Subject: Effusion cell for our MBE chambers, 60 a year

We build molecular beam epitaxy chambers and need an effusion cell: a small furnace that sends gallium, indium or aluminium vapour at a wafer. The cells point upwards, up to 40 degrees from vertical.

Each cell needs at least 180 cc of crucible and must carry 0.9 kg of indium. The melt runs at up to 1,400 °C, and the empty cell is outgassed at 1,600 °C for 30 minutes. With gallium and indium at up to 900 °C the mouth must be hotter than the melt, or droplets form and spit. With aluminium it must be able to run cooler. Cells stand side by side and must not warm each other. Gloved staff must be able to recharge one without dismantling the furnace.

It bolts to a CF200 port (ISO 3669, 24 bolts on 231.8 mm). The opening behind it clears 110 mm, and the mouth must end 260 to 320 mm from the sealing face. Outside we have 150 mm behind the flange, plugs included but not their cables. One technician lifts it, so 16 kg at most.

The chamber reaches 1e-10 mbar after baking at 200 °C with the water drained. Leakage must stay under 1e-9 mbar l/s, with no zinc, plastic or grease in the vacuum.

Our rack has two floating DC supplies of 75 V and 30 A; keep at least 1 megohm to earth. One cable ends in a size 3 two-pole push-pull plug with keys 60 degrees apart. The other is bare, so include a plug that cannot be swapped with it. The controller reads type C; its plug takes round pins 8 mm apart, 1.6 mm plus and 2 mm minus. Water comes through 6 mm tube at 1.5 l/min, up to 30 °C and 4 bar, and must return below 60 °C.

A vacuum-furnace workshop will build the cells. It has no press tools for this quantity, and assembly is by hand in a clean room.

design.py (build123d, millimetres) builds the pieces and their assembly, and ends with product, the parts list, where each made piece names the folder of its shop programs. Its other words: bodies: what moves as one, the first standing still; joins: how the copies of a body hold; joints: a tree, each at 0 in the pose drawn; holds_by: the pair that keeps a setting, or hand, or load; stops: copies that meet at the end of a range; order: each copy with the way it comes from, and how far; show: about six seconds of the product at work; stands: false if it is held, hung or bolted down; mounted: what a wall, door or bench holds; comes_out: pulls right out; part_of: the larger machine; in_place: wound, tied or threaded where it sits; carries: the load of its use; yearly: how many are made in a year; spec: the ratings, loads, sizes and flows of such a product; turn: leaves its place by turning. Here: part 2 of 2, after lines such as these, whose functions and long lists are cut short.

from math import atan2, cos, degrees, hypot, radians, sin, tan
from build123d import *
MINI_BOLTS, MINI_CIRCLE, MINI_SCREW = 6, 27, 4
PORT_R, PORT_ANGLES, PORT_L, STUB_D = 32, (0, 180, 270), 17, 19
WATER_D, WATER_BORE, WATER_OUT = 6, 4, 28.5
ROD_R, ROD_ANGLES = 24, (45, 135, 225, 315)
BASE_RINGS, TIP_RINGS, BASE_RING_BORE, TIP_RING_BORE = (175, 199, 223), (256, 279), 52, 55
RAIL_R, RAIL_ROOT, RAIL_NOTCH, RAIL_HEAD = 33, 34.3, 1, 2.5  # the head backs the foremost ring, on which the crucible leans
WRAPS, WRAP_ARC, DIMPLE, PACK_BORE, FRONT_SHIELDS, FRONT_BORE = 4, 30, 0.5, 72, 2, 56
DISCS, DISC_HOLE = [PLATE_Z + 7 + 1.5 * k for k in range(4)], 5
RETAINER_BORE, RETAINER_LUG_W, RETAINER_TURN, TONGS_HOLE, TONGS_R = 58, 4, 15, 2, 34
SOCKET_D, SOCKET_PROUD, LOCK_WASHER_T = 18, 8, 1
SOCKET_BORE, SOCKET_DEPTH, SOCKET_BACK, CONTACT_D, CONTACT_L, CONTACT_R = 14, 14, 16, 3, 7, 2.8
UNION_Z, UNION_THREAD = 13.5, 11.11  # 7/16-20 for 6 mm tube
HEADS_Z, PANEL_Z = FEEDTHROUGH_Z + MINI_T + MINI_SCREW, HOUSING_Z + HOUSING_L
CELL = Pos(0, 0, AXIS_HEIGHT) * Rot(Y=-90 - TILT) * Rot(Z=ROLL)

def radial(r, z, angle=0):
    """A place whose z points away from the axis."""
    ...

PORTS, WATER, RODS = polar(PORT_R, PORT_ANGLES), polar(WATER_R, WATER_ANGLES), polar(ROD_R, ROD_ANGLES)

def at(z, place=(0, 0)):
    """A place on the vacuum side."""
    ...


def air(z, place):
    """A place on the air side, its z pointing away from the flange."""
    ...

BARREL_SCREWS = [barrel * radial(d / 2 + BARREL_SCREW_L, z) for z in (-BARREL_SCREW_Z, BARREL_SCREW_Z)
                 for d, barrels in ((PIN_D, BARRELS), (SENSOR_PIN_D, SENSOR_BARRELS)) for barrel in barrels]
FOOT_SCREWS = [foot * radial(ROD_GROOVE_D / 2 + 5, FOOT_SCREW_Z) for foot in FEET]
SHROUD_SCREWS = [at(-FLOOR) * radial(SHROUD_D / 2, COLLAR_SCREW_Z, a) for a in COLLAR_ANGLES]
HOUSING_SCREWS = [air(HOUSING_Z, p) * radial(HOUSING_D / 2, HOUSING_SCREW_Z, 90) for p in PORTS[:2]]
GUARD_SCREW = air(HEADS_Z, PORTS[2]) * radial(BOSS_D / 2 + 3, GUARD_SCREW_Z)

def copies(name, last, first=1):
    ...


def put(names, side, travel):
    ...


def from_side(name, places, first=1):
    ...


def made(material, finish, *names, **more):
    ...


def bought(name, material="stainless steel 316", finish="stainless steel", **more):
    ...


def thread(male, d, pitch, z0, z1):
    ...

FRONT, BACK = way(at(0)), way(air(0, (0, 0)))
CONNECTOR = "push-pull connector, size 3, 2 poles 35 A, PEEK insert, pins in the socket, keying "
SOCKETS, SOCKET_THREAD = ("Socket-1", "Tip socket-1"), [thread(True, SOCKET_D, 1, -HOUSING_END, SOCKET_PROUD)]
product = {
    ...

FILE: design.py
    "pieces": {
        **made("stainless steel 316LN", "stainless steel", "Flange", "Port"),
        **made("stainless steel 316L", "stainless steel", "Rod foot", "Collar", "Water tube", "Jacket liner",
               "Jacket sleeve", "Jacket stay", "Shroud tube", "End ring"),
        **made("stainless steel 304", "polished stainless steel", "Power housing", "Pin guard"),
        **made("stainless steel 304", "stainless steel", "Housing ring"),
        # the hot zone is vacuum-fired after cleaning, and outgassed as a whole
        **made("molybdenum", "molybdenum", "Support rod", "Power barrel", "Sensor barrel"),
        **made("tantalum", "tantalum", "Head plate", "Cup stem", "Crucible cup", "Ring rail", "Top ring", "Bottom shield",
               "Outer shield", "Front shield", "Base heater", "Tip heater", "Base lead", "Tip lead"),
        **made("tantalum", "tantalum", "Inner shield", "Retainer", flexible=True),
        **made("ceramic PBN", "white ceramic", "Crucible", "Floor ring", "Base ring", "Tip ring", "Lead insulator"),
        **made("ceramic Al2O3", "white ceramic", "Pin spacer"),
        **made("PEEK", "beige plastic", "Contact block"),
        "Port screw": bought("ISO4762 M4x14"),
        "Long port screw": bought("ISO4762 M4x20"),
        "Shroud screw": bought("ISO4762 M3x4"),
        "Housing screw": bought("ISO4762 M2.5x6"),
        "Foot screw": bought("ISO4026 M4x5"),
        "Guard screw": bought("ISO4026 M3x3"),
        "Barrel screw": bought("ISO4026 M2x2.5", "molybdenum"),  # grows as its barrel does
        "Rod nut": bought("ISO4032 M4", "molybdenum"),
        "Washer": bought("ISO7089 M4", "molybdenum"),
        "Gasket": bought("CF16 copper gasket", "copper OFHC", "copper"),
        "Power feedthrough": bought("CF16 feedthrough, 2 pins 2.4 mm in alumina, 30 A", grams=70),
        "Sensor feedthrough": bought("CF16 feedthrough, one polarised type C pair in alumina", grams=65),
        "Thermocouple": bought("type C thermocouple, ungrounded, 1.5 mm sheath, beaded wires", "tantalum", "tantalum", grams=3),
        "Pin contact": bought("push-on crimp contact for 2.4 mm pins, 30 A", "beryllium copper", "gold", flexible=True),
        "Socket": bought(CONNECTOR + "A", grams=30, threads=SOCKET_THREAD),
        "Tip socket": bought(CONNECTOR + "B", grams=30, threads=SOCKET_THREAD),
        "Plug": bought(CONNECTOR + "A", grams=40),
        "Socket washer": bought("lock washer 18 x 25 x 1"),
        "Socket nut": bought("conical nut M18 x 1", threads=[thread(False, SOCKET_D, 1, 0, 5)]),
        "Union": bought("compression union for 6 mm tube", threads=[thread(True, UNION_THREAD, 1.27, 5, 14)]),
        "Union nut": bought("compression nut for 6 mm tube", threads=[thread(False, UNION_THREAD, 1.27, 2, 12)]),
        "Ferrule": bought("ferrule set for 6 mm tube"),
    },
    "bodies": {"cell": [], "plug": ["Plug-1"]},
    # the latch, which a pull on the grip releases, lies inside the bought connector
    "joints": [{"name": "unplug", "type": "slide", "on": "cell", "moves": "plug", "axis": BACK, "range": [0, SOCKET_DEPTH],
                "at": list(air(PANEL_Z, PORTS[0]).position), "comes_out": True, "holds_by": ["Socket-1", "Plug-1"]}],
    "stops": [{"joint": "unplug", "at": 0, "between": ["Plug-1", "Socket-1"]}],
    "joins": [
        ["Jacket sleeve-1", "Jacket liner-1", "press"],  # shrunk on at 400 C up to its stop, then welded at both ends
        # TIG from the vacuum side; feet, stays and collar are only stitched, so that they vent
        *[[n, end, "weld"] for n in copies("Jacket stay", 2) for end in ("Flange-1", "Jacket liner-1")],
        *[[n, "Flange-1", "weld"] for n in (*copies("Port", 3), *copies("Water tube", 2), *copies("Rod foot", 4), "Collar-1")],
        *[[n, "Jacket liner-1", "weld"] for n in (*copies("Water tube", 2), "Jacket sleeve-1")],
        ["End ring-1", "Shroud tube-1", "weld"],  # three plug welds
        # no arc: the heaters are spot-welded to their leads; the other tantalum joints and seams are laser welds
        *[[f"{zone} lead-{k}", f"{zone} heater-1", "weld"] for zone in ("Base", "Tip") for k in (1, 2)],
        *[[n, "Head plate-1", "weld"] for n in ("Cup stem-1", *copies("Ring rail", 4), "Outer shield-1")],
        *[["Crucible cup-1", n, "weld"] for n in ("Cup stem-1", "Thermocouple-1")],
        ["Top ring-1", "Outer shield-1", "weld"],
        ["Retainer-1", "Outer shield-1", "snap"],
        *[[f"Ferrule-{k}", f"Water tube-{k}", "crimp"] for k in (1, 2)],  # two rings, swaged by the nut
        *[[f"Pin contact-{k}", SOCKETS[k > 2], "crimp"] for k in range(1, 5)],  # its tails are wires
        # sprung leaves, which can slide along the pin and so spare its ceramic
        *[[f"Pin contact-{k}", f"Power feedthrough-{(k + 1) // 2}", "clamp"] for k in range(1, 5)],
    ],
    "order": [
        {"put": ["Flange-1"]},
        put(copies("Port", 3), BACK, 30),
        # The water tubes are welded on the bare flange and leak-tested before anything stands beside them.
        put(copies("Water tube", 2), FRONT, 60),
        # One jig, set in the rods' places, holds stays, feet and jacket in line while they are welded.
        put(copies("Jacket stay", 2) + copies("Rod foot", 4), FRONT, 10),
        put("Collar-1", FRONT, 115),
        {"group": "jacket", "steps": [{"put": ["Jacket liner-1"]}, put("Jacket sleeve-1", FRONT, 190)]},
        put("@jacket", FRONT, 20),
        put(copies("Gasket", 3), BACK, 10),
        put([*copies("Power feedthrough", 2), "Sensor feedthrough-1"], BACK, 100),
        put(copies("Housing ring", 2), BACK, 30),
        put(copies("Port screw", MINI_BOLTS) + copies("Long port screw", 2 * MINI_BOLTS), BACK, 30),
        put("Pin spacer-1", FRONT, 270),
        put(copies("Power barrel", 4) + copies("Sensor barrel", 2), FRONT, 12),
        *from_side("Barrel screw", BARREL_SCREWS[:6]),
        {"group": "base zone", "steps": [{"put": ["Base heater-1"]}, put(copies("Base lead", 2), BACK, 10)]},
        {"group": "tip zone", "steps": [{"put": ["Tip heater-1"]}, put(copies("Tip lead", 2), BACK, 10)]},
        {"group": "head", "steps": [
            {"put": ["Head plate-1"]},
            put(copies("Support rod", 4), BACK, 20),
            put(copies("Washer", 4), FRONT, 15),
            put(copies("Rod nut", 4), FRONT, 10),  # tightened with the rods standing in this cell's feet
            put("Cup stem-1", FRONT, 10),
            put(copies("Bottom shield", len(DISCS)), FRONT, 30),
            put("Crucible cup-1", FRONT, 10),  # welded with a centring pin through its hole and the plate's
            put("Thermocouple-1", BACK, 180),
            # Slips of a jig hold shields and rings at their heights until the rails are in.
            put("Floor ring-1", FRONT, 30),
            put("@base zone", FRONT, 150),
            put(copies("Base ring", len(BASE_RINGS)) + ["Floor ring-2"], FRONT, 70),
            put("@tip zone", FRONT, 220),
            put(copies("Tip ring", len(TIP_RINGS)), FRONT, 35),
            *from_side("Ring rail", [at(0) * radial(RAIL_R, 0, a) for a in ROD_ANGLES]),
            {"put": ["Inner shield-1"], "in_place": "wound"},
            put("Outer shield-1", FRONT, 165),
            put("Top ring-1", FRONT, 15),
            put(copies("Lead insulator", 4), BACK, 150)]},
        put("@head", FRONT, 300),
        *from_side("Foot screw", FOOT_SCREWS),
        *from_side("Barrel screw", BARREL_SCREWS[6:], 7),
        {"group": "shroud", "steps": [{"put": ["Shroud tube-1"]}, put("End ring-1", FRONT, 15)]},
        put("@shroud", FRONT, 300),
        *from_side("Shroud screw", SHROUD_SCREWS),
        put(copies("Union nut", 2), BACK, 20),
        put(copies("Ferrule", 2), BACK, 20),
        put(copies("Union", 2), BACK, 20),
        *[{"group": f"connector {k}", "steps": [
            {"put": [socket]}, put(copies("Pin contact", 2 * k, 2 * k - 1), FRONT, 12), put(f"Contact block-{k}", FRONT, 30)]}
          for k, socket in enumerate(SOCKETS, 1)],
        # The sockets go onto the pins in plain sight, and are tested before the housings cover them.
        *[put(name, BACK, 45) for name in ("@connector 1", "@connector 2", "Pin guard-1")],
        put(copies("Power housing", 2), BACK, 80),
        *from_side("Housing screw", HOUSING_SCREWS),
        put(copies("Socket washer", 2), BACK, 12),
        put(copies("Socket nut", 2), BACK, 12),
        *from_side("Guard screw", [GUARD_SCREW]),
        put("Crucible-1", FRONT, 130),
        *[put(name, FRONT, 10) for name in copies("Front shield", FRONT_SHIELDS)],
        {**put("Retainer-1", FRONT, 10), "turn": {"at": list(CELL.position), "axis": FRONT, "angle": -RETAINER_TURN}},
        put("Plug-1", BACK, 20),  # its cable, and the other zone's plug, come with the supplies
    ],
    "show": [{"move": {"unplug": SOCKET_DEPTH}, "seconds": 2}, {"move": {"unplug": 0}, "seconds": 2}, {"light": True, "seconds": 2}],
    "carries": [{"on": ["Crucible-1"], "newtons": 10}],  # indium, filled to 70%
    "spec": {
        "mates": [["Flange-1", "CF200 flange", list(CELL.position), FRONT],
                  *[[f"Port-{k}", "CF16 flange", list(air(PORT_L, p).position), BACK] for k, p in enumerate(PORTS, 1)],
                  *[[name, "compression fitting for 6 mm tube"] for name in copies("Union", 2)]],
        "vacuum": ["Flange-1", *copies("Port", 3), "Shroud tube-1", "Jacket liner-1", "Jacket sleeve-1", "Crucible-1",
                   *copies("Water tube", 2), "End ring-1"],  # and all that lies inside the shroud
        "wetted": ["Jacket liner-1", "Jacket sleeve-1", *copies("Water tube", 2), *copies("Union", 2)],
        "meets": ["Ga", "In", "Al", "As", "water"],
        "mbar": 1e-10, "bake_c": 200, "range_c": [200, 1400], "bar": 4, "volts": 54, "watts": 1800, "grams": 14000,
        "loads": [{"in": "Jacket sleeve-1", "bar": 5}],  # water against vacuum
        "hot": {"Base heater-1": 1650, "Tip heater-1": 1650, "Crucible-1": 1400},
        "flows": [{"of": "water", "bar": 4, "bore": WATER_BORE,
                   "in": list(air(UNION_Z + 28, WATER[0]).position), "out": list(air(UNION_Z + 28, WATER[1]).position)}],
    },
}
